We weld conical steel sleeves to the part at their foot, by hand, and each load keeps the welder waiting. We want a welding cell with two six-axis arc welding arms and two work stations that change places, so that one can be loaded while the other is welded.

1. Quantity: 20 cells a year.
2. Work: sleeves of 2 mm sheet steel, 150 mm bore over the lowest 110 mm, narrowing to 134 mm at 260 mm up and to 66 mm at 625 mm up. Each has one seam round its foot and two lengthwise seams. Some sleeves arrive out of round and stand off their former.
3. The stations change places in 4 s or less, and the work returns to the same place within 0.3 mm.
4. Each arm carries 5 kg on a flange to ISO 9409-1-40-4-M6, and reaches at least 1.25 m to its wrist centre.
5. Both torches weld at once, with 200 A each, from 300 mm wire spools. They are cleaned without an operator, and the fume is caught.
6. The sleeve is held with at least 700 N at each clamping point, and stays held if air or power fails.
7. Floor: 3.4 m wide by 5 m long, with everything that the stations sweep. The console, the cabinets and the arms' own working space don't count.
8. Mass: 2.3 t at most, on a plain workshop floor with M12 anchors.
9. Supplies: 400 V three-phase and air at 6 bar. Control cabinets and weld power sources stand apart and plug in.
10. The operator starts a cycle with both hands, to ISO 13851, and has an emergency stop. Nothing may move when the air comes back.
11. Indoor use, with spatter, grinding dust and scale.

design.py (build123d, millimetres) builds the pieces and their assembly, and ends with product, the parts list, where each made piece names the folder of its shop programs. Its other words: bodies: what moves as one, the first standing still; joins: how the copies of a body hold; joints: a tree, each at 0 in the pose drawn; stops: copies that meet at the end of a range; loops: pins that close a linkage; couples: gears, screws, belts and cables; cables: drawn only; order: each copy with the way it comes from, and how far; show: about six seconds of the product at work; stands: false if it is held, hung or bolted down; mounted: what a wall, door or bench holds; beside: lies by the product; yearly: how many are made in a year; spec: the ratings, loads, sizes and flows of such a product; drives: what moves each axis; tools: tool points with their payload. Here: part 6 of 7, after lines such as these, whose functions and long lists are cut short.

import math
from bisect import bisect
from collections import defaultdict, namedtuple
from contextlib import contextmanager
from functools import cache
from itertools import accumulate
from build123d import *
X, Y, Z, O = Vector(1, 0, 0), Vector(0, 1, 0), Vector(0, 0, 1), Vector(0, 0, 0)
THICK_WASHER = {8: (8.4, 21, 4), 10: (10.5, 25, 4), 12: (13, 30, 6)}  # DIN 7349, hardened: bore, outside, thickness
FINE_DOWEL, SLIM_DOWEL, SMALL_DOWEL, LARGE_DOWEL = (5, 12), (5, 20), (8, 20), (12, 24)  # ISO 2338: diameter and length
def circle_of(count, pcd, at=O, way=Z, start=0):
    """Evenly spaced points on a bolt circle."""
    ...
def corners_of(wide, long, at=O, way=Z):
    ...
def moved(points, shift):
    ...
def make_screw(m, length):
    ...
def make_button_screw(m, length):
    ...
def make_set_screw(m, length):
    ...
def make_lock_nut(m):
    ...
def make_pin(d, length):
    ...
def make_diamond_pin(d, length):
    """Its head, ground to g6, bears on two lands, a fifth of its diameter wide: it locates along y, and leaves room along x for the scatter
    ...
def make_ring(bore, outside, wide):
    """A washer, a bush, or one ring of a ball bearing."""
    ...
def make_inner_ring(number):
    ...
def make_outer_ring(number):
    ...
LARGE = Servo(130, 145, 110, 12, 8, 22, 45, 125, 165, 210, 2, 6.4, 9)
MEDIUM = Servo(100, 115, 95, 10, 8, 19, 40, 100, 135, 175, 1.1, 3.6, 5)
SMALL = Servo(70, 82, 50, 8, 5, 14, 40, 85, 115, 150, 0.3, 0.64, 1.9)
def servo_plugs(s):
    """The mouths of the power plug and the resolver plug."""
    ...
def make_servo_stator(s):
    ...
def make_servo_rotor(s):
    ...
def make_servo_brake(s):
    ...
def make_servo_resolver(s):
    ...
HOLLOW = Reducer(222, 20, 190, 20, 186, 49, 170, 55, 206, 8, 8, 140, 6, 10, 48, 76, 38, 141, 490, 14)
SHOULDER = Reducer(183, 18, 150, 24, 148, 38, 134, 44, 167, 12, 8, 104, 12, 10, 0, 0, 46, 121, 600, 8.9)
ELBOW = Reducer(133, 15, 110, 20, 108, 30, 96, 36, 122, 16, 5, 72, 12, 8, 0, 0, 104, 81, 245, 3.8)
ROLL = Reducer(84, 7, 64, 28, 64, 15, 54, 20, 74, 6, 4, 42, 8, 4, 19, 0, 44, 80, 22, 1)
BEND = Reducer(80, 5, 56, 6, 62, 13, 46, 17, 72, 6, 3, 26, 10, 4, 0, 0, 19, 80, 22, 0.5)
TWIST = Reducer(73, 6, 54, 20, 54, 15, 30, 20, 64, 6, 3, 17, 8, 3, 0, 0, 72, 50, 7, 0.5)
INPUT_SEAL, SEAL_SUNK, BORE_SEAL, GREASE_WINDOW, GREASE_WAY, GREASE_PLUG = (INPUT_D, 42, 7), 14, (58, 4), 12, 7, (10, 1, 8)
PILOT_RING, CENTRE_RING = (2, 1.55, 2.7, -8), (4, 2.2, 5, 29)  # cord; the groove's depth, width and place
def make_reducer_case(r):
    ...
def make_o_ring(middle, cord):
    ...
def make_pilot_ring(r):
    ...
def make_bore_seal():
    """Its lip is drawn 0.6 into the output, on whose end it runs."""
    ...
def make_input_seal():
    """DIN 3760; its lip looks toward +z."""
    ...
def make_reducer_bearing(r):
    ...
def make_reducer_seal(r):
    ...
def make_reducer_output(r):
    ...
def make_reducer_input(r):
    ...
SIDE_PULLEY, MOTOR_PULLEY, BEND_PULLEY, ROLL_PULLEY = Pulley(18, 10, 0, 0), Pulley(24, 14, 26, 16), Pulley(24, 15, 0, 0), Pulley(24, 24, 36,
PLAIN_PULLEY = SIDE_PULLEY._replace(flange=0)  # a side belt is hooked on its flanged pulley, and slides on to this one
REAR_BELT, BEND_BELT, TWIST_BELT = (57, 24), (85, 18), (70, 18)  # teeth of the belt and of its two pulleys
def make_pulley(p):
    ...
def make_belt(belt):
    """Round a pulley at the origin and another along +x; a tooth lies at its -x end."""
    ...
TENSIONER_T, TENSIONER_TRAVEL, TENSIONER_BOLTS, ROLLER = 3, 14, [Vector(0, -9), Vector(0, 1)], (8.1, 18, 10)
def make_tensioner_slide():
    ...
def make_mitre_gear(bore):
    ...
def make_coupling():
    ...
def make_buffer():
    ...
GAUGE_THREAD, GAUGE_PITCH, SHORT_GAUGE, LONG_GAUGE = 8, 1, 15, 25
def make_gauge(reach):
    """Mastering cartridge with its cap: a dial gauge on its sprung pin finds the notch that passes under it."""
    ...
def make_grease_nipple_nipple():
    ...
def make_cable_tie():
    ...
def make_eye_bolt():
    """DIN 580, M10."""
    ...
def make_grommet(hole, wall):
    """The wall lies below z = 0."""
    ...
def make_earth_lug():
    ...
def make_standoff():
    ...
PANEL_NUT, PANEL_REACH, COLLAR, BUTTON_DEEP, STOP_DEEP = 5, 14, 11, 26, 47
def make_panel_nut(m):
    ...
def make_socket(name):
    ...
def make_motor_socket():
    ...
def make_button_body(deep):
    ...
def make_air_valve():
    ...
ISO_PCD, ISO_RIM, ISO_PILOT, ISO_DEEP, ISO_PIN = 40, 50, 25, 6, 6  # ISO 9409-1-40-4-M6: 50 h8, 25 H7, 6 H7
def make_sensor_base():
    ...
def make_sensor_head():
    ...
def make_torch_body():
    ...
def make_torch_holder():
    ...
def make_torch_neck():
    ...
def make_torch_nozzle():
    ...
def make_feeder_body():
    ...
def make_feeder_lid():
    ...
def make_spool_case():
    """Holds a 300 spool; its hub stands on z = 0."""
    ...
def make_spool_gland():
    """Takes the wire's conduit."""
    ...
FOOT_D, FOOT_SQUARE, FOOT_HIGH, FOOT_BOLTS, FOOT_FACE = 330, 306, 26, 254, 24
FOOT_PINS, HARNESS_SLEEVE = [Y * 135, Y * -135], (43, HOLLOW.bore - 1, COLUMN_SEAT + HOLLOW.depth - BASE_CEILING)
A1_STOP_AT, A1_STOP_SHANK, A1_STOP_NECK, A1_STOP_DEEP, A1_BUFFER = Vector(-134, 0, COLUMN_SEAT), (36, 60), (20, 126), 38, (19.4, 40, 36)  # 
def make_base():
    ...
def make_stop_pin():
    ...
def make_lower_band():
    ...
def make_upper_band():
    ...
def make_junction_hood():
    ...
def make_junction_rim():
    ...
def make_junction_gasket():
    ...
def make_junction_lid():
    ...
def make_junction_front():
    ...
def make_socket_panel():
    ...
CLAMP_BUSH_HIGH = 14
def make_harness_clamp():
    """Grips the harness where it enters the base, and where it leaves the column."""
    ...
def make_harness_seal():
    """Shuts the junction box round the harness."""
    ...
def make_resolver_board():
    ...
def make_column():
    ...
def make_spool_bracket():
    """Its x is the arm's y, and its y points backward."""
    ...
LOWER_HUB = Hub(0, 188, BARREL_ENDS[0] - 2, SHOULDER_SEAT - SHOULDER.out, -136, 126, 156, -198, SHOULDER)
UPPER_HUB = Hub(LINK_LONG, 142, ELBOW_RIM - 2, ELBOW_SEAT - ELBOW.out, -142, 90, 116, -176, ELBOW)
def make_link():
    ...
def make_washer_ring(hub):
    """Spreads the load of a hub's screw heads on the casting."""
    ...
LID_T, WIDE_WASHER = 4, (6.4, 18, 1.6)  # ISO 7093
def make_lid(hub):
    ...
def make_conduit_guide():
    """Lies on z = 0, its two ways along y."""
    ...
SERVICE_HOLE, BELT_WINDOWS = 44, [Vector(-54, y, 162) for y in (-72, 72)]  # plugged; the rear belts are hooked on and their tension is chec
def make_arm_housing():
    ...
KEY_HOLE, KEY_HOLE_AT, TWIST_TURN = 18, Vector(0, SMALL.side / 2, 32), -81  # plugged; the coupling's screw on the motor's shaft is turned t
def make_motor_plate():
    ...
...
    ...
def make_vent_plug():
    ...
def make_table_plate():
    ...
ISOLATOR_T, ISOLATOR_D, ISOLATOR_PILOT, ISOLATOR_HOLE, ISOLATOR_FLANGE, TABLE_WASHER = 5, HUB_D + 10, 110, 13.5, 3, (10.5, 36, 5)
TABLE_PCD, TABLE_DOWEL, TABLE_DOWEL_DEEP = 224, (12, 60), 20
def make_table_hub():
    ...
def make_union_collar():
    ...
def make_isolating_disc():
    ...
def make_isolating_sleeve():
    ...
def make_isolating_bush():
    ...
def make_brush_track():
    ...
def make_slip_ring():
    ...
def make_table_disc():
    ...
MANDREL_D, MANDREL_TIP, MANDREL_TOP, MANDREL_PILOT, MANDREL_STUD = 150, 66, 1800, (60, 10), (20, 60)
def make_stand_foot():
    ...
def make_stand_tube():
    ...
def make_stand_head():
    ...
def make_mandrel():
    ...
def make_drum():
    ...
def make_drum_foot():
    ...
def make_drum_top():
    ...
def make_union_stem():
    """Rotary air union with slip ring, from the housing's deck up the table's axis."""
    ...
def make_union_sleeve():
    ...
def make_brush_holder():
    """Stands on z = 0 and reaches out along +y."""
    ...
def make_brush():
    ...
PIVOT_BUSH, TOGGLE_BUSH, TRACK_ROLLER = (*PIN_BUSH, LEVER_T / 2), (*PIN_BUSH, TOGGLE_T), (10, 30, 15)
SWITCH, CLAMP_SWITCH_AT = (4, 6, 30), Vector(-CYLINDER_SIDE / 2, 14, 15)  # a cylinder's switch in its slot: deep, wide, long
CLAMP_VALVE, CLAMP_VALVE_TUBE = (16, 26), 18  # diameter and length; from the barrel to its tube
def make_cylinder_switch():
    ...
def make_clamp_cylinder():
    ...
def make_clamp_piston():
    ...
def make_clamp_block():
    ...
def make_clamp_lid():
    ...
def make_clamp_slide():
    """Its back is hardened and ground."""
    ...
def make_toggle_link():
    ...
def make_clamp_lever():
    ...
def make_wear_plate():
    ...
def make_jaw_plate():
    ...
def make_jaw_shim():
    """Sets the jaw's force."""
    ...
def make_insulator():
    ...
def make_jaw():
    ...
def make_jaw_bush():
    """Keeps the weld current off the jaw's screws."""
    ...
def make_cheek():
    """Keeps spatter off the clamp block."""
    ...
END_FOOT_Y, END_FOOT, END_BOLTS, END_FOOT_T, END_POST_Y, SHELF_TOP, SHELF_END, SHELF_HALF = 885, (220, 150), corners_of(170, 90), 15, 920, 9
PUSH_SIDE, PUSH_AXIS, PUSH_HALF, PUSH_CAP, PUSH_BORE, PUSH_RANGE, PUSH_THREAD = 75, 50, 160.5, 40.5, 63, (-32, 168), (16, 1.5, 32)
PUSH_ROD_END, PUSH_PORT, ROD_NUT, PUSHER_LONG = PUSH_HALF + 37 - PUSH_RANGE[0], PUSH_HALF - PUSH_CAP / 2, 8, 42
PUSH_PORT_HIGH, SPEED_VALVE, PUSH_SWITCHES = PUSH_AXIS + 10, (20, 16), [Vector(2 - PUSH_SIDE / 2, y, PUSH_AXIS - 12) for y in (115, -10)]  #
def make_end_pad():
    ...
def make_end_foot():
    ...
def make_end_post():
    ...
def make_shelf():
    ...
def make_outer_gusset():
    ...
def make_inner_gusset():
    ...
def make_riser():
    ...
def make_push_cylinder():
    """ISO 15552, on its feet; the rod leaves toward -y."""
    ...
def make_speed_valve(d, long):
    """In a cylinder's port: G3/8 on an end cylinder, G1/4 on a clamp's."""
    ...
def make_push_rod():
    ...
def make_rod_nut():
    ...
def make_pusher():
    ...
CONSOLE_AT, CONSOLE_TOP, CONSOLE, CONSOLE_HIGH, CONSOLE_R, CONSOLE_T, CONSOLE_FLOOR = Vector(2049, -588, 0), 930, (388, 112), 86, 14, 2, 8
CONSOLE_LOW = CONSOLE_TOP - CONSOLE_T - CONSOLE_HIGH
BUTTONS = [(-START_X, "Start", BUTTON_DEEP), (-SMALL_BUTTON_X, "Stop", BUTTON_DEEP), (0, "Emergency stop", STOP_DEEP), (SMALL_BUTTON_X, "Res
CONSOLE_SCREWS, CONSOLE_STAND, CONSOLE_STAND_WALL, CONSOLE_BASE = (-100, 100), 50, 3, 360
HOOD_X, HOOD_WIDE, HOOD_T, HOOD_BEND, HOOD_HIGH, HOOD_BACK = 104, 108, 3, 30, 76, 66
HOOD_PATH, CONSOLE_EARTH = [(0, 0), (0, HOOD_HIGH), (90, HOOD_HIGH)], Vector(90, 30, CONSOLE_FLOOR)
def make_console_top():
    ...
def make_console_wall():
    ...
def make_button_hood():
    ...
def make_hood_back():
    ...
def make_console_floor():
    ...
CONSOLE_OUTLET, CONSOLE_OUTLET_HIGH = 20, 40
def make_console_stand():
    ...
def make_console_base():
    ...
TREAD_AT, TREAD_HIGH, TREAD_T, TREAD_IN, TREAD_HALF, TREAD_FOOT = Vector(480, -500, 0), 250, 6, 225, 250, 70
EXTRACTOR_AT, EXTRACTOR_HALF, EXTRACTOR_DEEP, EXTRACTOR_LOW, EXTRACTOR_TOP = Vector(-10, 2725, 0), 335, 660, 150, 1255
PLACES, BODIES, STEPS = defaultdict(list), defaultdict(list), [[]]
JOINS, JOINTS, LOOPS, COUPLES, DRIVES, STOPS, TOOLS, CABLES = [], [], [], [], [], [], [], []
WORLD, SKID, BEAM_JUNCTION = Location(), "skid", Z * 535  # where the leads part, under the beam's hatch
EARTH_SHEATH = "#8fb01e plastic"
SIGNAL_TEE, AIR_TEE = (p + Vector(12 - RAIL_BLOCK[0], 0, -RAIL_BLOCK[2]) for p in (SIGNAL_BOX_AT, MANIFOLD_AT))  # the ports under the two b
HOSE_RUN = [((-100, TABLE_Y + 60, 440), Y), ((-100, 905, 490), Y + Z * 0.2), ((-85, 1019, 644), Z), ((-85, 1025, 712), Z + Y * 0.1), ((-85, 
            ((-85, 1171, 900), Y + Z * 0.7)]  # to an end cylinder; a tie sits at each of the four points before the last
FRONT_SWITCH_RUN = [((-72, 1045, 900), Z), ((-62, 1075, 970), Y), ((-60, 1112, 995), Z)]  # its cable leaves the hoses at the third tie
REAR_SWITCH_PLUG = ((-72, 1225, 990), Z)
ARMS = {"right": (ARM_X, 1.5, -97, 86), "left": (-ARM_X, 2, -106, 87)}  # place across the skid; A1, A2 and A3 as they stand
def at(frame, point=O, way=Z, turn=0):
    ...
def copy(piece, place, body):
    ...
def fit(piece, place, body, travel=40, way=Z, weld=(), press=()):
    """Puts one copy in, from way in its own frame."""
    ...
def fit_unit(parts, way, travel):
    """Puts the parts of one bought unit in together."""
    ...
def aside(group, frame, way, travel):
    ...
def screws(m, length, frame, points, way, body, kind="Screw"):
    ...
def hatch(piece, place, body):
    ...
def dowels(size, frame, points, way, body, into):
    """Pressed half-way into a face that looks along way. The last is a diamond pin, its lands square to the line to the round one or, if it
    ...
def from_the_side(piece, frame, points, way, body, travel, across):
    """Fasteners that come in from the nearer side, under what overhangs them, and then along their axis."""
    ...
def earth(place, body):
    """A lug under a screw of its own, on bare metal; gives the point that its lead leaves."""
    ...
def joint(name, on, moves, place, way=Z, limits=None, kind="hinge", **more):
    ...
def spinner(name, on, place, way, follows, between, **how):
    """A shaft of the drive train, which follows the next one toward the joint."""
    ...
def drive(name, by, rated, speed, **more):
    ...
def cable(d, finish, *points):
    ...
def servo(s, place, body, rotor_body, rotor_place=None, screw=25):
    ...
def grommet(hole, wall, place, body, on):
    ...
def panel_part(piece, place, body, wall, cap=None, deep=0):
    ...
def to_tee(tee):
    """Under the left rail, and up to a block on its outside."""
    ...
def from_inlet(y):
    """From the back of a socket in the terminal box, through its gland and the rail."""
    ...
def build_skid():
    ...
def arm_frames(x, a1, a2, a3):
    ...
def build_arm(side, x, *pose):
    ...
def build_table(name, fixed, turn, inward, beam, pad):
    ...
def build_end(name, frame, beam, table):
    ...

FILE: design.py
def build_stop(frame, station, hole):
    place, out = frame * stop_place(station), 1 if station else -1
    fit("Stop block", stop := place * Pos(STOP_BLOCK_X, 0, 0), SKID)
    screws(12, 50, stop, moved(STOP_BLOCK_BOLTS, Z * STOP_BLOCK_SEAT), Z, SKID)
    bolt = fit("Stop bolt", at(place, Z * STOP_AXIS, X), SKID, STOP_BOLT_LONG)
    fit("Stop nut", at(stop, (-STOP_BLOCK[0] / 2, 0, STOP_AXIS), -X), SKID, 65)
    cable(4, "black rubber", (SKID, place, (-STOP_BOLT_LONG, 0, STOP_AXIS), -X), (SKID, place, (-STOP_BOLT_LONG - 20, out * 25, 15), Y * out), (SKID, place, (5 - STOP_BOLT_LONG, out * 54, 3), X), (SKID, place, (20, out * 50, 9), X - Y * out * 0.4),
          (SKID, frame, hole - Z * 4, -Z), (SKID, frame, hole - Z * 150, -Z), (SKID, frame, (hole.X, -200, 3), Y), (SKID, frame, (hole.X, 420, 3), Y), *to_tee(SIGNAL_TEE))
    return bolt

def build_positioner():
    beam, frame = "beam", Pos(BEAM_AT)
    joint("swing", SKID, beam, frame * Pos(0, 0, PAD_TOP + 28), Z, STATIONS)
    ring, _ = fit_unit([("Slewing ring outer", frame * Pos(0, 0, PAD_TOP), SKID), ("Slewing ring inner", frame * Pos(0, 0, PAD_TOP), beam)], Z, 30)
    screws(12, 50, frame, circle_of(RING_BOLTS, OUTER_PCD, Z * (PAD_TOP + RING_HIGH - 13)), Z, SKID)
    stop_bolts = [build_stop(frame, *stop) for stop in zip(STATIONS, STOP_LEADS)]
    gearbox, axle = frame * Pos(PINION_AT + Z * DRIVE_TOP), at(frame, PINION_AT, Z, 180 / PINION_TEETH)
    motor = at(gearbox, (0, GEARBOX_INPUT, GEARBOX_AXIS), Y, 180)
    with aside("swing drive", frame, Z, 70):
        drive_plate = fit("Drive plate", frame * Pos(0, 0, DRIVE_PLATE), beam)
        beam_hub = fit("Beam hub", frame * Pos(0, 0, DRIVE_TOP), beam, weld=[drive_plate])
        for station, bolt in zip(STATIONS, stop_bolts):
            dog = fit("Stop dog", at(frame * Rot(0, 0, -station) * stop_place(station), Z * (DRIVE_PLATE - PAD_TOP - DOG[1] / 2), X), beam, 20, -Y, weld=[drive_plate])
            STOPS.append({"joint": "swing", "at": station, "between": [dog, bolt]})
        fit("Valve tab", at(frame, X * TONGUE[0], X), beam, weld=[drive_plate])
        fit("Setting lug", lug := at(gearbox, X * (GEARBOX_HALF + 2 * MESH_TRAVEL), X), beam, 20, Y, weld=[drive_plate])
        fit("Ring guard", at(frame, Z * GUARD_LOW, Z, GUARD_GAP), beam, 40, -Z, weld=[drive_plate])
        guard = fit("Pinion guard", at(frame, PINION_AT + Z * GUARD_LOW, Z, -PINION_GUARD_ARC / 2), beam, 40, -Z, weld=[drive_plate])
        fit("Guard floor", frame * Pos(PINION_AT + Z * (GUARD_LOW - GUARD_T)), beam, 20, -Z, weld=[guard])
        with aside("gearbox and pinion", frame, Z, 90):
            _, output, sleeve = fit_unit([("Gearbox case", gearbox, beam), ("Gearbox shaft", axle * Pos(0, 0, DRIVE_TOP), "pinion"), ("Gearbox input", motor, "swing rotor")], Z, 80)
            pinion = fit("Pinion", axle * Pos(0, 0, PINION_LOW), "pinion", 60, -Z)
            fit("End washer", washer := axle * Pos(0, 0, PINION_LOW + PINION_RECESS[1] - END_WASHER[2]), "pinion", 20, -Z)
            screws(10, 25, washer, [O], -Z, "pinion")
        from_the_side("Thick washer M10", gearbox, moved(GEARBOX_BOLTS, Z * GEARBOX_FLANGE), Z, beam, 2, X)
        screws(10, 40, gearbox, moved(GEARBOX_BOLTS, Z * (GEARBOX_FLANGE + THICK_WASHER[10][2])), Z, beam)
        fit("Set screw M10x30", lug * Pos(0, SETTING_HIGH, SETTING_SCREW[1] - 2 * MESH_TRAVEL), beam, 32)
        fit("Setting nut", lug * Pos(0, SETTING_HIGH, SETTING_LUG[2]), beam, 15)
        by = servo(LARGE, motor, beam, "swing rotor")
        fit("Valve island", valves := frame * Pos(VALVES_AT + Z * DRIVE_TOP), beam)
        screws(6, 35, valves, moved(VALVE_BOLTS, Z * 22), Z, beam)
        panel_part("Air valve", at(frame, (TONGUE[0] + VALVE_TAB_T, *BOX_VALVE), X), beam, VALVE_TAB_T)
        fit("Grease nipple", frame * Pos(RING_NIPPLE + Z * DRIVE_TOP), beam, 10)
        for p in SERVICE_HOLES:
            fit("Service plug", frame * Pos(p + Z * DRIVE_TOP), beam, 15, press=[drive_plate])
        grommet(CABLE_HOLE, DRIVE_T, frame * Pos(0, 0, DRIVE_TOP), beam, drive_plate)
    screws(12, 40, frame, circle_of(RING_BOLTS, INNER_PCD, Z * DRIVE_TOP, start=15), Z, beam)
    spinner("pinion", beam, gearbox, Z, "swing", [pinion, ring], ratio=RING_TEETH / PINION_TEETH)
    spinner("swing rotor", beam, motor, Z, "pinion", [sleeve, output], ratio=GEARBOX_RATIO, unit=True)
    drive("swing", by, 1450, 65)
    ends = [frame * Rot(0, 0, turn) for turn in (180, 0)]
    dowels(HUB_DOWEL, frame, moved(HUB_PINS, Z * BEAM_LOW), Z, beam, beam_hub)
    with aside("beam", frame, Z, 60):
        shell = fit("Beam shell", frame, beam)
        for y in (-RIB_Y, RIB_Y):
            fit("Beam rib", at(frame, Y * (y + BEAM_T / 2), -Y), beam, 240, -Y, weld=[shell])
        for end in ends:
            for y in END_RIBS:
                fit("End rib", at(end, Y * (y + PLATE_T / 2), -Y), beam, 160, -Y, weld=[shell])
        hanger = fit("Cable hanger", frame * Pos(0, 0, HANGER_LOW), beam, 160, -Z, weld=[shell])
        doubler = fit("Hub plate", frame * Pos(0, 0, BEAM_LOW + BEAM_T), beam, 40, -Z, weld=[shell])
        fit("Beam floor", frame * Rot(0, 0, 90), beam, 240, -Z, weld=[shell, doubler])
        pads = [fit("Table pad", frame * Pos(0, y, BEAM_TOP), beam, weld=[shell]) for y in (-TABLE_Y, TABLE_Y)]
        for end in ends:
            fit("End pad", end * Pos(0, END_FOOT_Y, BEAM_TOP), beam, weld=[shell])
        for y, z in BEAM_SIDE_HOLES:
            for way in (X, -X) if y else (X,):
                grommet(BEAM_SIDE_HOLE, BEAM_T, at(frame, way * BEAM_HALF + Vector(0, y, z), way), beam, shell)
        screws(5, 10, frame, BEAM_CLIPS, X, beam, "Button screw")
    screws(16, 50, frame, moved(HUB_BOLTS, Z * HUB_PLATE_TOP), Z, beam)
    fit("Beam cable clamp", loop_top := at(frame, Z * HANGER_LOW, Z, -MID_SWING), beam, 30, press=[hanger])
    lugs = earth(at(WORLD, (-SKID_HALF, SKID_EARTH, INLET_HIGH), -X, 90), SKID), earth(at(frame, BEAM_EARTH + Z * HUB_PLATE_TOP, Z, 90), beam)
    fit("Hatch cover", frame * Pos(0, 0, BEAM_TOP), beam)
    screws(5, 10, frame, moved(HATCH_BOLTS, Z * (BEAM_TOP + COVER_T)), Z, beam, "Button screw")
    with aside("side box", frame, Z, 300):
        box = fit("Side box", frame, beam)
        for y, way in ((BOX_Y[0] + BOX_T, Z), (BOX_Y[1], -Z)):
            fit("Box end", at(frame, Y * y, -Y), beam, 20, way, weld=[box])
        for p in BOX_FEET:
            fit("Box foot", frame * Pos(p + Z * DRIVE_TOP), beam, 20, -X, weld=[box])
    screws(6, 12, frame, [(BOX_X[1] + BOX_T, y, BOX_SCREW_Z) for y in BOX_SCREWS], X, beam, "Button screw")
    screws(8, 40, frame, moved(BOX_FEET, Z * (DRIVE_TOP + BOX_FOOT_T)), Z, beam)
    tables = [build_table(name, frame * Pos(0, -inward * TABLE_Y, 0), turn, inward, beam, pad) for (name, inward, turn), pad in zip((("near table", 1, 90), ("far table", -1, 0)), pads)]
    pushers = [build_end(f"{side} pusher", end, beam, f"{side} table") for side, end in zip(("near", "far"), ends)]
    for opening in MOTOR_HATCHES:
        hatch("Motor hatch", frame * Location(opening), beam)

    black, hub, rib, door = "black rubber", BEAM_JUNCTION, (BEAM_LOW + BEAM_TOP) / 2, BEAM_SIDE_HOLES[2][1]
    notch_up = lambda y: [(SKID, frame, q, way) for q, way in (((10 - SKID_HALF, y, 6), X), ((TRAY_RAIL - 15, y, 6), X), ((TRAY_RAIL + 30, y, 55), Z + X * 0.4))]
    feeds = [*[(black, from_inlet(y)) for y in INLET_PLACES[:-1]],
             ("blue plastic", [(SKID, WORLD, AIR_TEE, -Z), (SKID, WORLD, AIR_TEE + Vector(-30, -90, -45), -Y), (SKID, frame, (-SKID_HALF - 60, 300, 20), -Y), *notch_up(215)]),
             (EARTH_SHEATH, [(*lugs[0], X), (SKID, WORLD, (-SKID_HALF - 22, SKID_EARTH - 40, 25), -Y - Z * 0.5), *notch_up(240)])]
    bend = Vector(-LOOP_BEND, 0, TRAY_LOW + TRAY_T + max(LEAD_SIZES) / 2 + LEAD_SPREAD + LOOP_BEND)
    to_lug = [(beam, frame, (-20, 70, hub.Z - 20), Y), (beam, frame, (0, 145, HUB_PLATE_TOP + 45), -Z), (*lugs[1], -X)]  # the beam is earthed past the slewing ring
    for (d, p), (finish, start) in zip(BEAM_LEADS, feeds):
        held, free = p * LEAD_RING, p * LEAD_SPREAD
        level = [(SKID, frame, (TRAY_BRACKET_X + x, held.Y, INLET_HIGH - held.X), X) for x in (-10, 10)]
        sag = [(SKID, frame, bend + Y * free.Y + (Z * -(LOOP_BEND + free.X)).rotate(Axis.Y, -a), X.rotate(Axis.Y, -a)) for a in (0, 40)]
        end = to_lug if finish == EARTH_SHEATH else [(beam, loop_top, hub - Z * HANGER_LOW, Z - p * 0.7)]
        cable(d, finish, *start, *level, *sag, *[(beam, loop_top, held + Z * z, Z) for z in (0, CLAMP_BUSH_HIGH)], *end)
    shut_off = Vector(TONGUE[0] + VALVE_TAB_T - PANEL_REACH, *BOX_VALVE)
    cable(10, "blue plastic", (beam, frame, hub, X), (beam, frame, (BEAM_IN - 5, 0, door + 19), X), (beam, frame, (BOX_X[0] + 8, 0, door + 19), X), (beam, frame, (330, 240, 360), Y + X), (beam, frame, shut_off, X))
    cable(10, "blue plastic", (beam, frame, shut_off, -X), (beam, frame, (400, 240, 285), -Y), (beam, valves, (0, 32, 12), -Y))
    cable(8, black, (beam, frame, hub, X), (beam, frame, (BEAM_IN - 5, -4, door - 20), X), (beam, frame, (BOX_X[0] + 8, -4, door - 20), X), (beam, valves, (-70, -20, 22), X))
    for n, mouth in enumerate(servo_plugs(LARGE)):
        cable(10, black, (beam, frame, hub, X), (beam, frame, (BEAM_IN - 5, -14, door - 7 + 14 * n), X), (beam, frame, (BOX_X[0] + 8, -14, door - 7 + 14 * n), X), (beam, frame, (290, -150 - 30 * n, 470), -Y + Z * 0.3), (beam, motor, mouth + Y * 32 + X * 35, -X), (beam, motor, mouth, -Y))
    for (table_motor, union), out in zip(tables, (-1, 1)):
        for n, mouth in enumerate(servo_plugs(MEDIUM)):
            past = [(beam, table_motor, (-75, 0, -200), Y), (beam, table_motor, (-45, 125 - 12 * n, mouth.Z - 30), X * 0.6 + Z)] if out > 0 else [(beam, table_motor, (-20, 150 - 10 * n, mouth.Z - 45), Z - Y * 0.6)]
            cable(8, black, (beam, frame, hub, Y * out), (beam, frame, (-45, out * RIB_Y, rib + 12 * n), Y * out), *past, (beam, table_motor, mouth, -Y))
        for k in (-1, 1):
            cable(8, "black plastic", (beam, valves, (-70, 24 * out + 5 * k, 17), -X), (beam, frame, (BOX_X[0] + 8, 14 * out, door + 19 * k), -X), (beam, frame, (BEAM_IN - 8, 14 * out, door + 19 * k), -X),
                  (beam, frame, (50 + 5 * k, out * RIB_Y, rib), Y * out), (beam, union, (72, 10 + 5 * k, -160), Z), (beam, union, (0, 5 + 5 * k, -8), Z))
        cable(6, black, (beam, valves, (-70, 18 * out, 5), -X), (beam, frame, (BOX_X[0] + 8, 25 * out, door), -X), (beam, frame, (BEAM_IN - 8, 25 * out, door), -X),
              (beam, frame, (50, out * RIB_Y, rib - 10), Y * out), (beam, union, (72, -6, -160), Z), (beam, union, (0, -10, -8), Z))  # to the slip ring of the clamps' switches
    for place, end, out in zip(pushers, ends, (-1, 1)):
        run = lambda across, aloft=0: [(beam, end, Vector(p) + X * across + X.cross(way).normalized() * aloft, way) for p, way in HOSE_RUN]
        for k, port in enumerate((1, -1)):
            cable(10, "red plastic", (beam, valves, (-70, -10 * k + 12 * out, 12), -X), (beam, frame, (BOX_X[0] + 8, 8 + 6 * out, door - 7 + 14 * k), -X), (beam, frame, (BEAM_IN - 8, 8 + 6 * out, door - 7 + 14 * k), -X),
                  (beam, frame, (25 + 12 * k, out * RIB_Y, rib + 30), Y * out), *run(-5.1 * port),
                  *([(beam, end, (-100, 1290, 1030), Z)] if port < 0 else [(beam, end, (-105, 1232, 1025), Z), (beam, end, (-105, 1130, 1102), -Y)]),
                  (beam, place, (-PUSH_SIDE / 2 - SPEED_VALVE[1], -port * PUSH_PORT, PUSH_PORT_HIGH), X))
        rear_plug, *branch, front_plug = [(beam, end, p, way) for p, way in (REAR_SWITCH_PLUG, *FRONT_SWITCH_RUN)]
        cable(5, black, (beam, valves, (-70, 8 * out, 5), -X), (beam, frame, (BOX_X[0] + 8, 23 * out, door + 12), -X), (beam, frame, (BEAM_IN - 8, 23 * out, door + 12), -X), (beam, frame, (31, out * RIB_Y, rib + 20), Y * out), *run(0, -7), rear_plug)
        cable(5, black, run(0, -7)[-3], *branch, front_plug)
        for p, plug in zip(PUSH_SWITCHES, (rear_plug, front_plug)):
            cable(3, "red plastic", plug, (beam, place, p - Y * SWITCH[2] / 2, Y + X * 0.4))
        STEPS[-1].append({"put": [copy("Cable tie", at(end, p, way.normalized()), beam) for p, way in HOSE_RUN[2:-1]], "in_place": "tied"})


def build_console():
    frame = Pos(CONSOLE_AT)
    base = fit("Console base", frame, SKID)
    stand = fit("Console stand", frame * Pos(0, 0, PLATE_T), SKID, weld=[base])
    grommet(CONSOLE_OUTLET, CONSOLE_STAND_WALL, at(frame, (0, CONSOLE_STAND / 2, PLATE_T + CONSOLE_OUTLET_HIGH), Y), SKID, stand)
    fit("Console floor", frame * Pos(0, 0, CONSOLE_LOW), SKID, weld=[stand])
    lug = earth(frame * Pos(CONSOLE_EARTH + Z * CONSOLE_LOW) * Rot(0, 0, 180), SKID)
    with aside("console", frame, Z, 60):
        top = fit("Console top", frame * Pos(0, 0, CONSOLE_TOP - CONSOLE_T), SKID)
        for turn in (0, 180):
            half = frame * Rot(0, 0, turn)
            fit("Console wall", at(half, Z * (CONSOLE_LOW + CONSOLE_HIGH / 2), -Y), SKID, 20, -Y, weld=[top])
            hood = fit("Button hood", half * Pos(HOOD_X, 0, CONSOLE_TOP), SKID, weld=[top])
            back = HOOD_T - HOOD_WIDE / 2 if turn else HOOD_WIDE / 2
            fit("Hood back", at(half, (HOOD_X, back, CONSOLE_TOP), -Y), SKID, 20, Z if turn else -Z, weld=[hood, top])
        for x, job, deep in BUTTONS:
            panel_part("Emergency stop body" if deep == STOP_DEEP else "Button body", frame * Pos(x, 0, CONSOLE_TOP), SKID, CONSOLE_T, f"{job} cap", deep)
    for way in (Y, -Y):
        screws(4, 10, frame, [(x, way.Y * CONSOLE[1] / 2, CONSOLE_LOW + CONSOLE_FLOOR / 2) for x in CONSOLE_SCREWS], way, SKID, "Button screw")
    for x, _, deep in BUTTONS:
        cable(3, "black plastic", (SKID, frame, (x, 0, CONSOLE_TOP - deep), -Z), (SKID, frame, (x / 2, 8, CONSOLE_LOW + 22), X * -x if x else -Z), (SKID, frame, (0, 0, CONSOLE_LOW), -Z))
    cable(3, EARTH_SHEATH, (*lug, X), (SKID, frame, (25, 10, CONSOLE_LOW + 20), -X), (SKID, frame, (0, 0, CONSOLE_LOW), -Z))
    cable(10, "black rubber", (SKID, frame, (0, 0, CONSOLE_LOW), -Z), (SKID, frame, (0, -10, 100), -Z), (SKID, frame, (0, CONSOLE_STAND / 2, PLATE_T + CONSOLE_OUTLET_HIGH), Y), (SKID, frame, (0, 260, 6), Y), (SKID, WORLD, (1650, 900, 6), Y - X * 0.3), (SKID, WORLD, (900, 1300, 6), -X), *to_tee(SIGNAL_TEE))


def build_extractor():
    frame = Pos(EXTRACTOR_AT)
    castors = [("Extractor castor", frame * Pos(p), SKID) for p in corners_of(2 * EXTRACTOR_HALF - 110, EXTRACTOR_DEEP - 110, Y * EXTRACTOR_DEEP / 2)]
    return fit_unit([(f"Extractor {part}", frame, SKID) for part in ("cabinet", "elbow", "hose", "hood", "clamp")] + castors, Z, 300)


build_skid()
build_positioner()
for arm_side, arm_pose in ARMS.items():
    with aside(f"{arm_side} robot", WORLD, Z, 60):
        build_arm(arm_side, *arm_pose)
    for foot_piece, foot_high in (("Thick washer M12", FOOT_FACE), ("Screw M12x50", FOOT_FACE + THICK_WASHER[12][2])):
        from_the_side(foot_piece, arm_frames(*arm_pose)[0], corners_of(FOOT_BOLTS, FOOT_BOLTS, Z * foot_high), Z, SKID, 52, Y)
build_console()
fit("Loading step", Pos(TREAD_AT) * Rot(0, 0, 90), SKID)
EXTRACTOR = build_extractor()

if __name__ == "__main__":
    assembly = Compound(children=[
        *[place * make_side_rail() for place in PLACES["Side rail"]],  # Side rail
        *[place * make_cross_rail() for place in PLACES["Cross rail"]],  # Cross rail
        *[place * make_socket_rail() for place in PLACES["Socket rail"]],  # Socket rail
        *[place * make_beam_pad() for place in PLACES["Beam pad"]],  # Beam pad
        *[place * make_foot_plate() for place in PLACES["Foot plate"]],  # Foot plate
        *[place * make_corner_pad() for place in PLACES["Corner pad"]],  # Corner pad
        *[place * make_arm_pad() for place in PLACES["Arm pad"]],  # Arm pad
        *[place * make_outrigger_pad() for place in PLACES["Outrigger pad"]],  # Outrigger pad
        *[place * make_side_deck() for place in PLACES["Side deck"]],  # Side deck
        *[place * make_hatch_deck() for place in PLACES["Hatch deck"]],  # Hatch deck
        *[place * make_port_cover() for place in PLACES["Deck hatch"]],  # Deck hatch
        *[place * make_cable_tray() for place in PLACES["Cable tray"]],  # Cable tray
        *[place * make_tray_bracket() for place in PLACES["Tray bracket"]],  # Tray bracket
        *[place * make_tray_clamp() for place in PLACES["Tray clamp"]],  # Tray clamp
        *[place * make_rail_block(7) for place in PLACES["Signal box"]],  # Signal box
        *[place * make_rail_block(3) for place in PLACES["Air manifold"]],  # Air manifold
        *[place * make_middle_deck() for place in PLACES["Middle deck"]],  # Middle deck
        *[place * make_terminal_box() for place in PLACES["Terminal box"]],  # Terminal box
        *[place * make_terminal_lid() for place in PLACES["Terminal lid"]],  # Terminal lid
        *[place * make_air_unit() for place in PLACES["Air service unit"]],  # Air service unit
        *[place * make_socket("Weld socket") for place in PLACES["Weld socket"]],  # Weld socket
        *[place * make_socket("Power socket A") for place in PLACES["Power socket A"]],  # Power socket A
        *[place * make_socket("Power socket B") for place in PLACES["Power socket B"]],  # Power socket B
        *[place * make_socket("Power socket C") for place in PLACES["Power socket C"]],  # Power socket C
        *[place * make_socket("Signal socket A") for place in PLACES["Signal socket A"]],  # Signal socket A
        *[place * make_socket("Signal socket B") for place in PLACES["Signal socket B"]],  # Signal socket B
        *[place * make_socket("Data socket") for place in PLACES["Data socket"]],  # Data socket
        *[place * make_panel_nut(16) for place in PLACES["Small panel nut"]],  # Small panel nut
        *[place * make_panel_nut(22) for place in PLACES["Panel nut"]],  # Panel nut
        *[place * make_panel_nut(32) for place in PLACES["Large panel nut"]],  # Large panel nut
        *[place * make_grommet(18, 20) for place in PLACES["Grommet 18x20"]],  # Grommet 18x20
        *[place * make_pin(*LARGE_DOWEL) for place in PLACES["Dowel 12x24"]],  # Dowel 12x24
        *[place * make_diamond_pin(*LARGE_DOWEL) for place in PLACES["Diamond pin 12x24"]],  # Diamond pin 12x24
        *[place * make_grommet(25, 5) for place in PLACES["Grommet 25x5"]],  # Grommet 25x5
        *[place * make_pedestal_flange() for place in PLACES["Pedestal flange"]],  # Pedestal flange
        *[place * make_pedestal_tube() for place in PLACES["Pedestal tube"]],  # Pedestal tube
        *[place * make_pedestal_top() for place in PLACES["Pedestal top"]],  # Pedestal top
        *[place * make_ring(*PEDESTAL_WASHER) for place in PLACES["Washer M16"]],  # Washer M16
        *[place * make_screw(16, 40) for place in PLACES["Screw M16x40"]],  # Screw M16x40
        *[place * make_outrigger_foot() for place in PLACES["Outrigger foot"]],  # Outrigger foot
        *[place * make_outrigger() for place in PLACES["Outrigger"]],  # Outrigger
        *[place * make_post_seat() for place in PLACES["Post seat"]],  # Post seat
        *[place * make_screw(10, 25) for place in PLACES["Screw M10x25"]],  # Screw M10x25
        *[place * make_post_flange() for place in PLACES["Post flange"]],  # Post flange
        *[place * make_post() for place in PLACES["Post"]],  # Post
        *[place * make_screw(10, 20) for place in PLACES["Screw M10x20"]],  # Screw M10x20
        *[place * make_cleaner_body() for place in PLACES["Cleaner body"]],  # Cleaner body
        *[place * make_cleaner_head() for place in PLACES["Cleaner head"]],  # Cleaner head
        *[place * make_cleaner_cutter() for place in PLACES["Cleaner cutter"]],  # Cleaner cutter
        *[place * make_knob(22) for place in PLACES["Cleaner knob"]],  # Cleaner knob
        *[place * make_regulator() for place in PLACES["Regulator"]],  # Regulator
        *[place * make_knob(34) for place in PLACES["Regulator knob"]],  # Regulator knob
        *[place * make_grommet(25, 4) for place in PLACES["Grommet 25x4"]],  # Grommet 25x4
        *[place * make_slewing_ring_outer() for place in PLACES["Slewing ring outer"]],  # Slewing ring outer
        *[place * make_slewing_ring_inner() for place in PLACES["Slewing ring inner"]],  # Slewing ring inner
        *[place * make_screw(12, 50) for place in PLACES["Screw M12x50"]],  # Screw M12x50
        *[place * make_stop_block() for place in PLACES["Stop block"]],  # Stop block
        *[place * make_stop_bolt() for place in PLACES["Stop bolt"]],  # Stop bolt
        *[place * make_stop_nut() for place in PLACES["Stop nut"]],  # Stop nut
        *[place * make_stop_dog() for place in PLACES["Stop dog"]],  # Stop dog
        *[place * make_drive_plate() for place in PLACES["Drive plate"]],  # Drive plate
        *[place * make_beam_hub() for place in PLACES["Beam hub"]],  # Beam hub
        *[place * make_valve_tab() for place in PLACES["Valve tab"]],  # Valve tab
        *[place * make_setting_lug() for place in PLACES["Setting lug"]],  # Setting lug
        *[place * make_setting_nut() for place in PLACES["Setting nut"]],  # Setting nut
        *[place * make_grease_nipple_nipple() for place in PLACES["Grease nipple"]],  # Grease nipple
        *[place * make_pin(*HUB_DOWEL) for place in PLACES["Dowel 12x50"]],  # Dowel 12x50
        *[place * make_diamond_pin(*HUB_DOWEL) for place in PLACES["Diamond pin 12x50"]],  # Diamond pin 12x50
        *[place * make_ring_guard() for place in PLACES["Ring guard"]],  # Ring guard
        *[place * make_pinion_guard() for place in PLACES["Pinion guard"]],  # Pinion guard
        *[place * make_guard_floor() for place in PLACES["Guard floor"]],  # Guard floor
        *[place * make_gearbox_case() for place in PLACES["Gearbox case"]],  # Gearbox case
        *[place * make_gearbox_shaft() for place in PLACES["Gearbox shaft"]],  # Gearbox shaft
        *[place * make_gearbox_input() for place in PLACES["Gearbox input"]],  # Gearbox input
        *[place * make_pinion() for place in PLACES["Pinion"]],  # Pinion
        *[place * make_ring(*END_WASHER) for place in PLACES["End washer"]],  # End washer
        *[place * make_servo_stator(LARGE) for place in PLACES["Large servo stator"]],  # Large servo stator
        *[place * make_servo_brake(LARGE) for place in PLACES["Large servo brake"]],  # Large servo brake
        *[place * make_servo_resolver(LARGE) for place in PLACES["Large servo resolver"]],  # Large servo resolver
        *[place * make_servo_rotor(LARGE) for place in PLACES["Large servo rotor"]],  # Large servo rotor
        *[place * make_screw(8, 25) for place in PLACES["Screw M8x25"]],  # Screw M8x25
        *[place * make_valve_island() for place in PLACES["Valve island"]],  # Valve island
        *[place * make_screw(6, 35) for place in PLACES["Screw M6x35"]],  # Screw M6x35
        *[place * make_beam_shell() for place in PLACES["Beam shell"]],  # Beam shell
        *[place * make_beam_rib() for place in PLACES["Beam rib"]],  # Beam rib
        *[place * make_end_rib() for place in PLACES["End rib"]],  # End rib
        *[place * make_hub_plate() for place in PLACES["Hub plate"]],  # Hub plate
        *[place * make_beam_floor() for place in PLACES["Beam floor"]],  # Beam floor
        *[place * make_table_pad() for place in PLACES["Table pad"]],  # Table pad
        *[place * make_end_pad() for place in PLACES["End pad"]],  # End pad
        *[place * make_grommet(64, 6) for place in PLACES["Grommet 64x6"]],  # Grommet 64x6
        *[place * make_screw(16, 50) for place in PLACES["Screw M16x50"]],  # Screw M16x50
        *[place * make_grommet(120, 25) for place in PLACES["Grommet 120x25"]],  # Grommet 120x25
        *[place * make_cable_hanger() for place in PLACES["Cable hanger"]],  # Cable hanger
        *[place * make_beam_cable_clamp() for place in PLACES["Beam cable clamp"]],  # Beam cable clamp
        *[place * make_earth_lug() for place in PLACES["Earth lug"]],  # Earth lug
        *[place * make_screw(5, 10) for place in PLACES["Screw M5x10"]],  # Screw M5x10
        *[place * make_hatch_cover() for place in PLACES["Hatch cover"]],  # Hatch cover
        *[place * make_port_cover() for place in PLACES["Motor hatch"]],  # Motor hatch
        *[place * make_service_plug(SERVICE_HOLE) for place in PLACES["Service plug"]],  # Service plug
        *[place * make_button_screw(5, 10) for place in PLACES["Button screw M5x10"]],  # Button screw M5x10
        *[place * make_side_box() for place in PLACES["Side box"]],  # Side box
        *[place * make_box_end() for place in PLACES["Box end"]],  # Box end

        *[place * make_box_foot() for place in PLACES["Box foot"]],  # Box foot
        *[place * make_air_valve() for place in PLACES["Air valve"]],  # Air valve
        *[place * make_button_screw(6, 12) for place in PLACES["Button screw M6x12"]],  # Button screw M6x12
        *[place * make_screw(8, 40) for place in PLACES["Screw M8x40"]],  # Screw M8x40
        *[place * make_table_housing() for place in PLACES["Table housing"]],  # Table housing
        *[place * make_vent_plug() for place in PLACES["Vent plug"]],  # Vent plug
        *[place * make_pin(*SMALL_DOWEL) for place in PLACES["Dowel 8x20"]],  # Dowel 8x20
        *[place * make_diamond_pin(*SMALL_DOWEL) for place in PLACES["Diamond pin 8x20"]],  # Diamond pin 8x20
        *[place * make_table_plate() for place in PLACES["Table plate"]],  # Table plate
        *[place * make_screw(8, 30) for place in PLACES["Screw M8x30"]],  # Screw M8x30
        *[place * make_reducer_case(HOLLOW) for place in PLACES["Hollow reducer case"]],  # Hollow reducer case
        *[place * make_reducer_bearing(HOLLOW) for place in PLACES["Hollow reducer main bearing"]],  # Hollow reducer main bearing
        *[place * make_reducer_seal(HOLLOW) for place in PLACES["Hollow reducer lip seal"]],  # Hollow reducer lip seal
        *[place * make_pilot_ring(HOLLOW) for place in PLACES["Hollow reducer O-ring"]],  # Hollow reducer O-ring
        *[place * make_bore_seal() for place in PLACES["Hollow reducer bore seal"]],  # Hollow reducer bore seal
        *[place * make_o_ring(CENTRE_RING[3], CENTRE_RING[0]) for place in PLACES["Hollow reducer centre O-ring"]],  # Hollow reducer centre O-ring
        *[place * make_input_seal() for place in PLACES["Input seal"]],  # Input seal
        *[place * make_set_screw(GREASE_PLUG[0], GREASE_PLUG[2]) for place in PLACES["Grease plug"]],  # Grease plug
        *[place * make_reducer_output(HOLLOW) for place in PLACES["Hollow reducer output"]],  # Hollow reducer output
        *[place * make_reducer_input(HOLLOW) for place in PLACES["Hollow reducer input"]],  # Hollow reducer input
        *[place * make_table_hub() for place in PLACES["Table hub"]],  # Table hub
        *[place * make_union_stem() for place in PLACES["Air union stem"]],  # Air union stem
        *[place * make_union_sleeve() for place in PLACES["Air union sleeve"]],  # Air union sleeve
        *[place * make_set_screw(8, 25) for place in PLACES["Set screw M8x25"]],  # Set screw M8x25
        *[place * make_union_collar() for place in PLACES["Union collar"]],  # Union collar
        *[place * make_screw(5, 40) for place in PLACES["Screw M5x40"]],  # Screw M5x40
        *[place * make_ring(*MOTOR_WASHER) for place in PLACES["Washer M8"]],  # Washer M8
        *[place * make_pin(*TABLE_DOWEL) for place in PLACES["Ceramic dowel"]],  # Ceramic dowel
        *[place * make_ring(*TABLE_WASHER) for place in PLACES["Table washer"]],  # Table washer
        *[place * make_servo_stator(MEDIUM) for place in PLACES["Medium servo stator"]],  # Medium servo stator
        *[place * make_servo_brake(MEDIUM) for place in PLACES["Medium servo brake"]],  # Medium servo brake
        *[place * make_servo_resolver(MEDIUM) for place in PLACES["Medium servo resolver"]],  # Medium servo resolver
        *[place * make_servo_rotor(MEDIUM) for place in PLACES["Medium servo rotor"]],  # Medium servo rotor
        *[place * make_screw(8, 20) for place in PLACES["Screw M8x20"]],  # Screw M8x20
        *[place * make_brush_holder() for place in PLACES["Brush holder"]],  # Brush holder
        *[place * make_brush() for place in PLACES["Brush"]],  # Brush
        *[place * make_screw(6, 20) for place in PLACES["Screw M6x20"]],  # Screw M6x20
        *[place * make_brush_track() for place in PLACES["Brush track"]],  # Brush track
        *[place * make_slip_ring() for place in PLACES["Slip ring"]],  # Slip ring
        *[place * make_isolating_disc() for place in PLACES["Isolating disc"]],  # Isolating disc
        *[place * make_isolating_sleeve() for place in PLACES["Isolating sleeve"]],  # Isolating sleeve
        *[place * make_isolating_bush() for place in PLACES["Isolating bush"]],  # Isolating bush
        *[place * make_screw(10, 80) for place in PLACES["Screw M10x80"]],  # Screw M10x80
        *[place * make_table_disc() for place in PLACES["Table disc"]],  # Table disc
        *[place * make_stand_foot() for place in PLACES["Stand foot"]],  # Stand foot
        *[place * make_stand_tube() for place in PLACES["Stand tube"]],  # Stand tube
        *[place * make_stand_head() for place in PLACES["Stand head"]],  # Stand head
        *[place * make_grommet(14, 8) for place in PLACES["Grommet 14x8"]],  # Grommet 14x8
        *[place * make_mandrel() for place in PLACES["Mandrel"]],  # Mandrel
        *[place * make_set_screw(*MANDREL_STUD) for place in PLACES["Set screw M20x60"]],  # Set screw M20x60
        *[place * make_drum() for place in PLACES["Drum"]],  # Drum
        *[place * make_drum_foot() for place in PLACES["Drum foot"]],  # Drum foot
        *[place * make_drum_top() for place in PLACES["Drum top"]],  # Drum top
        *[place * make_grommet(14, 3) for place in PLACES["Grommet 14x3"]],  # Grommet 14x3
        *[place * make_screw(6, 16) for place in PLACES["Screw M6x16"]],  # Screw M6x16
        *[place * make_clamp_cylinder() for place in PLACES["Clamp cylinder"]],  # Clamp cylinder
        *[place * make_clamp_piston() for place in PLACES["Clamp piston"]],  # Clamp piston
        *[place * make_cylinder_switch() for place in PLACES["Clamp switch"]],  # Clamp switch
        *[place * make_clamp_block() for place in PLACES["Clamp block"]],  # Clamp block
        *[place * make_clamp_slide() for place in PLACES["Clamp slide"]],  # Clamp slide
        *[place * make_set_screw(10, 30) for place in PLACES["Set screw M10x30"]],  # Set screw M10x30
        *[place * make_ring(*TRACK_ROLLER) for place in PLACES["Track roller"]],  # Track roller
        *[place * make_pin(10, 35) for place in PLACES["Dowel 10x35"]],  # Dowel 10x35
        *[place * make_screw(6, 100) for place in PLACES["Screw M6x100"]],  # Screw M6x100
        *[place * make_toggle_link() for place in PLACES["Toggle link"]],  # Toggle link
        *[place * make_ring(*TOGGLE_BUSH) for place in PLACES["Link bush"]],  # Link bush
        *[place * make_ring(*PIVOT_BUSH) for place in PLACES["Pivot bush"]],  # Pivot bush
        *[place * make_pin(12, 40) for place in PLACES["Dowel 12x40"]],  # Dowel 12x40
        *[place * make_jaw_shim() for place in PLACES["Jaw shim"]],  # Jaw shim
        *[place * make_clamp_lid() for place in PLACES["Clamp lid"]],  # Clamp lid
        *[place * make_clamp_lever() for place in PLACES["Clamp lever"]],  # Clamp lever
        *[place * make_wear_plate() for place in PLACES["Wear plate"]],  # Wear plate
        *[place * make_jaw_plate() for place in PLACES["Jaw plate"]],  # Jaw plate
        *[place * make_insulator() for place in PLACES["Insulator"]],  # Insulator
        *[place * make_jaw() for place in PLACES["Jaw"]],  # Jaw
        *[place * make_jaw_bush() for place in PLACES["Jaw bush"]],  # Jaw bush
        *[place * make_screw(6, 30) for place in PLACES["Screw M6x30"]],  # Screw M6x30
        *[place * make_pin(12, 90) for place in PLACES["Dowel 12x90"]],  # Dowel 12x90
        *[place * make_cheek() for place in PLACES["Cheek"]],  # Cheek
        *[place * make_button_screw(5, 12) for place in PLACES["Button screw M5x12"]],  # Button screw M5x12
        *[place * make_end_foot() for place in PLACES["End foot"]],  # End foot
        *[place * make_end_post() for place in PLACES["End post"]],  # End post
        *[place * make_shelf() for place in PLACES["Shelf"]],  # Shelf
        *[place * make_outer_gusset() for place in PLACES["Outer gusset"]],  # Outer gusset
        *[place * make_inner_gusset() for place in PLACES["Inner gusset"]],  # Inner gusset
        *[place * make_riser() for place in PLACES["Riser"]],  # Riser
        *[place * make_push_cylinder() for place in PLACES["End cylinder"]],  # End cylinder
        *[place * make_push_rod() for place in PLACES["End cylinder rod"]],  # End cylinder rod
        *[place * make_cylinder_switch() for place in PLACES["End cylinder switch"]],  # End cylinder switch
        *[place * make_speed_valve(*SPEED_VALVE) for place in PLACES["Speed valve"]],  # Speed valve
        *[place * make_speed_valve(*CLAMP_VALVE) for place in PLACES["Clamp speed valve"]],  # Clamp speed valve
        *[place * make_cable_tie() for place in PLACES["Cable tie"]],  # Cable tie
        *[place * make_screw(8, 16) for place in PLACES["Screw M8x16"]],  # Screw M8x16
        *[place * make_rod_nut() for place in PLACES["Rod nut"]],  # Rod nut
        *[place * make_pusher() for place in PLACES["Pusher"]],  # Pusher
        *[place * make_column() for place in PLACES["Column"]],  # Column
        *[place * make_stop_pin() for place in PLACES["Stop pin"]],  # Stop pin
        *[place * make_ring(*A1_BUFFER) for place in PLACES["Stop buffer"]],  # Stop buffer
        *[place * make_screw(10, 40) for place in PLACES["Screw M10x40"]],  # Screw M10x40
        *[place * make_screw(12, 40) for place in PLACES["Screw M12x40"]],  # Screw M12x40
        *[place * make_ring(*THICK_WASHER[8]) for place in PLACES["Thick washer M8"]],  # Thick washer M8
        *[place * make_ring(*THICK_WASHER[10]) for place in PLACES["Thick washer M10"]],  # Thick washer M10
        *[place * make_ring(*THICK_WASHER[12]) for place in PLACES["Thick washer M12"]],  # Thick washer M12
        *[place * make_harness_clamp() for place in PLACES["Harness clamp"]],  # Harness clamp
        *[place * make_ring(*HARNESS_SLEEVE) for place in PLACES["Harness sleeve"]],  # Harness sleeve
        *[place * make_screw(8, 35) for place in PLACES["Screw M8x35"]],  # Screw M8x35
        *[place * make_upper_band() for place in PLACES["Upper band"]],  # Upper band
        *[place * make_base() for place in PLACES["Base"]],  # Base
        *[place * make_lower_band() for place in PLACES["Lower band"]],  # Lower band
        *[place * make_grommet(44, 4) for place in PLACES["Grommet 44x4"]],  # Grommet 44x4
        *[place * make_screw(10, 35) for place in PLACES["Screw M10x35"]],  # Screw M10x35
        *[place * make_eye_bolt() for place in PLACES["Eye bolt"]],  # Eye bolt
        *[place * make_reducer_case(SHOULDER) for place in PLACES["A2 reducer case"]],  # A2 reducer case
        *[place * make_reducer_bearing(SHOULDER) for place in PLACES["A2 reducer main bearing"]],  # A2 reducer main bearing
        *[place * make_reducer_seal(SHOULDER) for place in PLACES["A2 reducer lip seal"]],  # A2 reducer lip seal
        *[place * make_pilot_ring(SHOULDER) for place in PLACES["A2 reducer O-ring"]],  # A2 reducer O-ring
        *[place * make_reducer_output(SHOULDER) for place in PLACES["A2 reducer output"]],  # A2 reducer output
        *[place * make_reducer_input(SHOULDER) for place in PLACES["A2 reducer input"]],  # A2 reducer input
        *[place * make_link() for place in PLACES["Link"]],  # Link
        *[place * make_washer_ring(LOWER_HUB) for place in PLACES["A2 washer ring"]],  # A2 washer ring
        *[place * make_washer_ring(UPPER_HUB) for place in PLACES["A3 washer ring"]],  # A3 washer ring
        *[place * make_arm_housing() for place in PLACES["Arm housing"]],  # Arm housing
        *[place * make_reducer_case(ELBOW) for place in PLACES["A3 reducer case"]],  # A3 reducer case
        *[place * make_reducer_bearing(ELBOW) for place in PLACES["A3 reducer main bearing"]],  # A3 reducer main bearing
        *[place * make_reducer_seal(ELBOW) for place in PLACES["A3 reducer lip seal"]],  # A3 reducer lip seal
        *[place * make_pilot_ring(ELBOW) for place in PLACES["A3 reducer O-ring"]],  # A3 reducer O-ring
        *[place * make_reducer_output(ELBOW) for place in PLACES["A3 reducer output"]],  # A3 reducer output
        *[place * make_reducer_input(ELBOW) for place in PLACES["A3 reducer input"]],  # A3 reducer input
        *[place * make_screw(5, 25) for place in PLACES["Screw M5x25"]],  # Screw M5x25
        *[place * make_lid(LOWER_HUB) for place in PLACES["Shoulder lid"]],  # Shoulder lid
        *[place * make_button_screw(4, 10) for place in PLACES["Button screw M4x10"]],  # Button screw M4x10
        *[place * make_lid(UPPER_HUB) for place in PLACES["Elbow lid"]],  # Elbow lid
        *[place * make_buffer() for place in PLACES["Buffer"]],  # Buffer
        *[place * make_gauge(LONG_GAUGE) for place in PLACES["Long gauge"]],  # Long gauge
        *[place * make_gauge(SHORT_GAUGE) for place in PLACES["Short gauge"]],  # Short gauge
        *[place * make_conduit_guide() for place in PLACES["Conduit guide"]],  # Conduit guide
        *[place * make_ring(*WIDE_WASHER) for place in PLACES["Wide washer"]],  # Wide washer
        *[place * make_reducer_case(ROLL) for place in PLACES["A4 reducer case"]],  # A4 reducer case
        *[place * make_reducer_bearing(ROLL) for place in PLACES["A4 reducer main bearing"]],  # A4 reducer main bearing
        *[place * make_reducer_seal(ROLL) for place in PLACES["A4 reducer lip seal"]],  # A4 reducer lip seal
        *[place * make_reducer_output(ROLL) for place in PLACES["A4 reducer output"]],  # A4 reducer output
        *[place * make_reducer_input(ROLL) for place in PLACES["A4 reducer input"]],  # A4 reducer input
        *[place * make_screw(4, 16) for place in PLACES["Screw M4x16"]],  # Screw M4x16
        *[place * make_wrist_adapter() for place in PLACES["Wrist adapter"]],  # Wrist adapter
        *[place * make_outer_ring(6802) for place in PLACES["Bearing 6802 outer ring"]],  # Bearing 6802 outer ring
        *[place * make_inner_ring(6802) for place in PLACES["Bearing 6802 inner ring"]],  # Bearing 6802 inner ring
        *[place * make_motor_plate() for place in PLACES["Motor plate"]],  # Motor plate
        *[place * make_nut_bar() for place in PLACES["Nut bar"]],  # Nut bar
        *[place * make_screw(5, 18) for place in PLACES["Screw M5x18"]],  # Screw M5x18
        *[place * make_pin(*SLIM_DOWEL) for place in PLACES["Dowel 5x20"]],  # Dowel 5x20
        *[place * make_diamond_pin(*SLIM_DOWEL) for place in PLACES["Diamond pin 5x20"]],  # Diamond pin 5x20
        *[place * make_bend_tube() for place in PLACES["A5 drive tube"]],  # A5 drive tube
        *[place * make_ring(*STEADY_BUSH) for place in PLACES["Steady bush"]],  # Steady bush
        *[place * make_ring(*BUSH) for place in PLACES["Bush"]],  # Bush
        *[place * make_sleeve("Shaft collar") for place in PLACES["Shaft collar"]],  # Shaft collar
        *[place * make_sleeve("Pulley spacer") for place in PLACES["Pulley spacer"]],  # Pulley spacer
        *[place * make_sleeve("A5 gear spacer") for place in PLACES["A5 gear spacer"]],  # A5 gear spacer
        *[place * make_sleeve("A6 gear spacer") for place in PLACES["A6 gear spacer"]],  # A6 gear spacer
        *[place * make_shim(*BEND_SHIM) for place in PLACES["A5 gear shim"]],  # A5 gear shim
        *[place * make_shim(*TWIST_SHIM) for place in PLACES["A6 gear shim"]],  # A6 gear shim
        *[place * make_service_plug(KEY_HOLE) for place in PLACES["Key hole plug"]],  # Key hole plug
        *[place * make_pulley(BEND_PULLEY) for place in PLACES["A5 tube pulley"]],  # A5 tube pulley
        *[place * make_set_screw(4, 5) for place in PLACES["Set screw M4x5"]],  # Set screw M4x5
        *[place * make_roll_tube() for place in PLACES["A4 drive tube"]],  # A4 drive tube
        *[place * make_pulley(ROLL_PULLEY) for place in PLACES["A4 tube pulley"]],  # A4 tube pulley
        *[place * make_servo_stator(SMALL) for place in PLACES["Small servo stator"]],  # Small servo stator
        *[place * make_servo_brake(SMALL) for place in PLACES["Small servo brake"]],  # Small servo brake
        *[place * make_servo_resolver(SMALL) for place in PLACES["Small servo resolver"]],  # Small servo resolver
        *[place * make_servo_rotor(SMALL) for place in PLACES["Small servo rotor"]],  # Small servo rotor
        *[place * make_pulley(MOTOR_PULLEY) for place in PLACES["Motor pulley"]],  # Motor pulley
        *[place * make_belt(REAR_BELT) for place in PLACES["Motor belt"]],  # Motor belt
        *[place * make_motor_spacer() for place in PLACES["Motor spacer"]],  # Motor spacer
        *[place * make_coupling() for place in PLACES["Coupling"]],  # Coupling
        *[place * make_twist_shaft() for place in PLACES["A6 drive shaft"]],  # A6 drive shaft
        *[place * make_screw(5, 80) for place in PLACES["Screw M5x80"]],  # Screw M5x80
        *[place * make_screw(6, 25) for place in PLACES["Screw M6x25"]],  # Screw M6x25
        *[place * make_mitre_gear(15) for place in PLACES["Mitre gear bore 15"]],  # Mitre gear bore 15
        *[place * make_mitre_gear(8) for place in PLACES["Mitre gear bore 8"]],  # Mitre gear bore 8
        *[place * make_wrist_housing() for place in PLACES["Wrist housing"]],  # Wrist housing
        *[place * make_screw(5, 20) for place in PLACES["Screw M5x20"]],  # Screw M5x20
        *[place * make_swing_frame() for place in PLACES["Swing frame"]],  # Swing frame
        *[place * make_outer_ring(6807) for place in PLACES["Bearing 6807 outer ring"]],  # Bearing 6807 outer ring
        *[place * make_inner_ring(6807) for place in PLACES["Bearing 6807 inner ring"]],  # Bearing 6807 inner ring
        *[place * make_reducer_case(BEND) for place in PLACES["A5 reducer case"]],  # A5 reducer case
        *[place * make_reducer_bearing(BEND) for place in PLACES["A5 reducer main bearing"]],  # A5 reducer main bearing
        *[place * make_reducer_seal(BEND) for place in PLACES["A5 reducer lip seal"]],  # A5 reducer lip seal
        *[place * make_reducer_output(BEND) for place in PLACES["A5 reducer output"]],  # A5 reducer output
        *[place * make_reducer_input(BEND) for place in PLACES["A5 reducer input"]],  # A5 reducer input
        *[place * make_screw(3, 12) for place in PLACES["Screw M3x12"]],  # Screw M3x12
        *[place * make_reducer_case(TWIST) for place in PLACES["A6 reducer case"]],  # A6 reducer case
        *[place * make_reducer_bearing(TWIST) for place in PLACES["A6 reducer main bearing"]],  # A6 reducer main bearing
        *[place * make_reducer_seal(TWIST) for place in PLACES["A6 reducer lip seal"]],  # A6 reducer lip seal
        *[place * make_reducer_output(TWIST) for place in PLACES["A6 reducer output"]],  # A6 reducer output
        *[place * make_reducer_input(TWIST) for place in PLACES["A6 reducer input"]],  # A6 reducer input
        *[place * make_mitre_gear(10) for place in PLACES["Mitre gear bore 10"]],  # Mitre gear bore 10
        *[place * make_tool_flange() for place in PLACES["Tool flange"]],  # Tool flange
        *[place * make_screw(3, 10) for place in PLACES["Screw M3x10"]],  # Screw M3x10
        *[place * make_cartridge() for place in PLACES["Cartridge"]],  # Cartridge
        *[place * make_outer_ring(6800) for place in PLACES["Bearing 6800 outer ring"]],  # Bearing 6800 outer ring
        *[place * make_inner_ring(6800) for place in PLACES["Bearing 6800 inner ring"]],  # Bearing 6800 inner ring
        *[place * make_cross_shaft() for place in PLACES["Cross shaft"]],  # Cross shaft
        *[place * make_pulley(SIDE_PULLEY) for place in PLACES["Wrist pulley"]],  # Wrist pulley
        *[place * make_pulley(PLAIN_PULLEY) for place in PLACES["Plain pulley"]],  # Plain pulley
        *[place * make_tensioner_slide() for place in PLACES["Tensioner slide"]],  # Tensioner slide
        *[place * make_ring(*ROLLER) for place in PLACES["Tensioner roller"]],  # Tensioner roller
        *[place * make_screw(4, 12) for place in PLACES["Screw M4x12"]],  # Screw M4x12
        *[place * make_belt(BEND_BELT) for place in PLACES["A5 belt"]],  # A5 belt
        *[place * make_belt(TWIST_BELT) for place in PLACES["A6 belt"]],  # A6 belt
        *[place * make_wrist_cover() for place in PLACES["Wrist cover"]],  # Wrist cover
        *[place * make_diamond_pin(ISO_PIN, 12) for place in PLACES["Diamond pin 6x12"]],  # Diamond pin 6x12
        *[place * make_sensor_base() for place in PLACES["Collision sensor base"]],  # Collision sensor base
        *[place * make_sensor_head() for place in PLACES["Collision sensor head"]],  # Collision sensor head
        *[place * make_torch_bracket() for place in PLACES["Torch bracket"]],  # Torch bracket
        *[place * make_pin(*FINE_DOWEL) for place in PLACES["Dowel 5x12"]],  # Dowel 5x12
        *[place * make_diamond_pin(*FINE_DOWEL) for place in PLACES["Diamond pin 5x12"]],  # Diamond pin 5x12
        *[place * make_torch_body() for place in PLACES["Torch body"]],  # Torch body
        *[place * make_torch_holder() for place in PLACES["Torch holder"]],  # Torch holder
        *[place * make_torch_neck() for place in PLACES["Torch neck"]],  # Torch neck
        *[place * make_torch_nozzle() for place in PLACES["Torch nozzle"]],  # Torch nozzle
        *[place * make_feeder_bracket() for place in PLACES["Feeder bracket"]],  # Feeder bracket
        *[place * make_feeder_body() for place in PLACES["Feeder body"]],  # Feeder body
        *[place * make_feeder_lid() for place in PLACES["Feeder lid"]],  # Feeder lid
        *[place * make_lock_nut(6) for place in PLACES["Lock nut M6"]],  # Lock nut M6
        *[place * make_spool_bracket() for place in PLACES["Spool bracket"]],  # Spool bracket
        *[place * make_spool_case() for place in PLACES["Spool case"]],  # Spool case
        *[place * make_spool_gland() for place in PLACES["Spool gland"]],  # Spool gland
        *[place * make_standoff() for place in PLACES["Standoff"]],  # Standoff
        *[place * make_resolver_board() for place in PLACES["Resolver board"]],  # Resolver board
        *[place * make_screw(3, 6) for place in PLACES["Screw M3x6"]],  # Screw M3x6
        *[place * make_junction_hood() for place in PLACES["Junction hood"]],  # Junction hood
        *[place * make_junction_front() for place in PLACES["Junction front"]],  # Junction front
        *[place * make_junction_rim() for place in PLACES["Junction rim"]],  # Junction rim
        *[place * make_junction_gasket() for place in PLACES["Junction gasket"]],  # Junction gasket
        *[place * make_junction_lid() for place in PLACES["Junction lid"]],  # Junction lid
        *[place * make_harness_seal() for place in PLACES["Harness seal"]],  # Harness seal
        *[place * make_socket_panel() for place in PLACES["Socket panel"]],  # Socket panel
        *[place * make_motor_socket() for place in PLACES["Motor socket"]],  # Motor socket
        *[place * make_lock_nut(4) for place in PLACES["Lock nut M4"]],  # Lock nut M4
        *[place * make_screw(5, 12) for place in PLACES["Screw M5x12"]],  # Screw M5x12
        *[place * make_console_base() for place in PLACES["Console base"]],  # Console base
        *[place * make_console_stand() for place in PLACES["Console stand"]],  # Console stand
        *[place * make_grommet(20, 3) for place in PLACES["Grommet 20x3"]],  # Grommet 20x3
        *[place * make_console_floor() for place in PLACES["Console floor"]],  # Console floor
        *[place * make_console_top() for place in PLACES["Console top"]],  # Console top
        *[place * make_console_wall() for place in PLACES["Console wall"]],  # Console wall
        *[place * make_button_hood() for place in PLACES["Button hood"]],  # Button hood
        *[place * make_hood_back() for place in PLACES["Hood back"]],  # Hood back
        *[place * make_button_body(BUTTON_DEEP) for place in PLACES["Button body"]],  # Button body
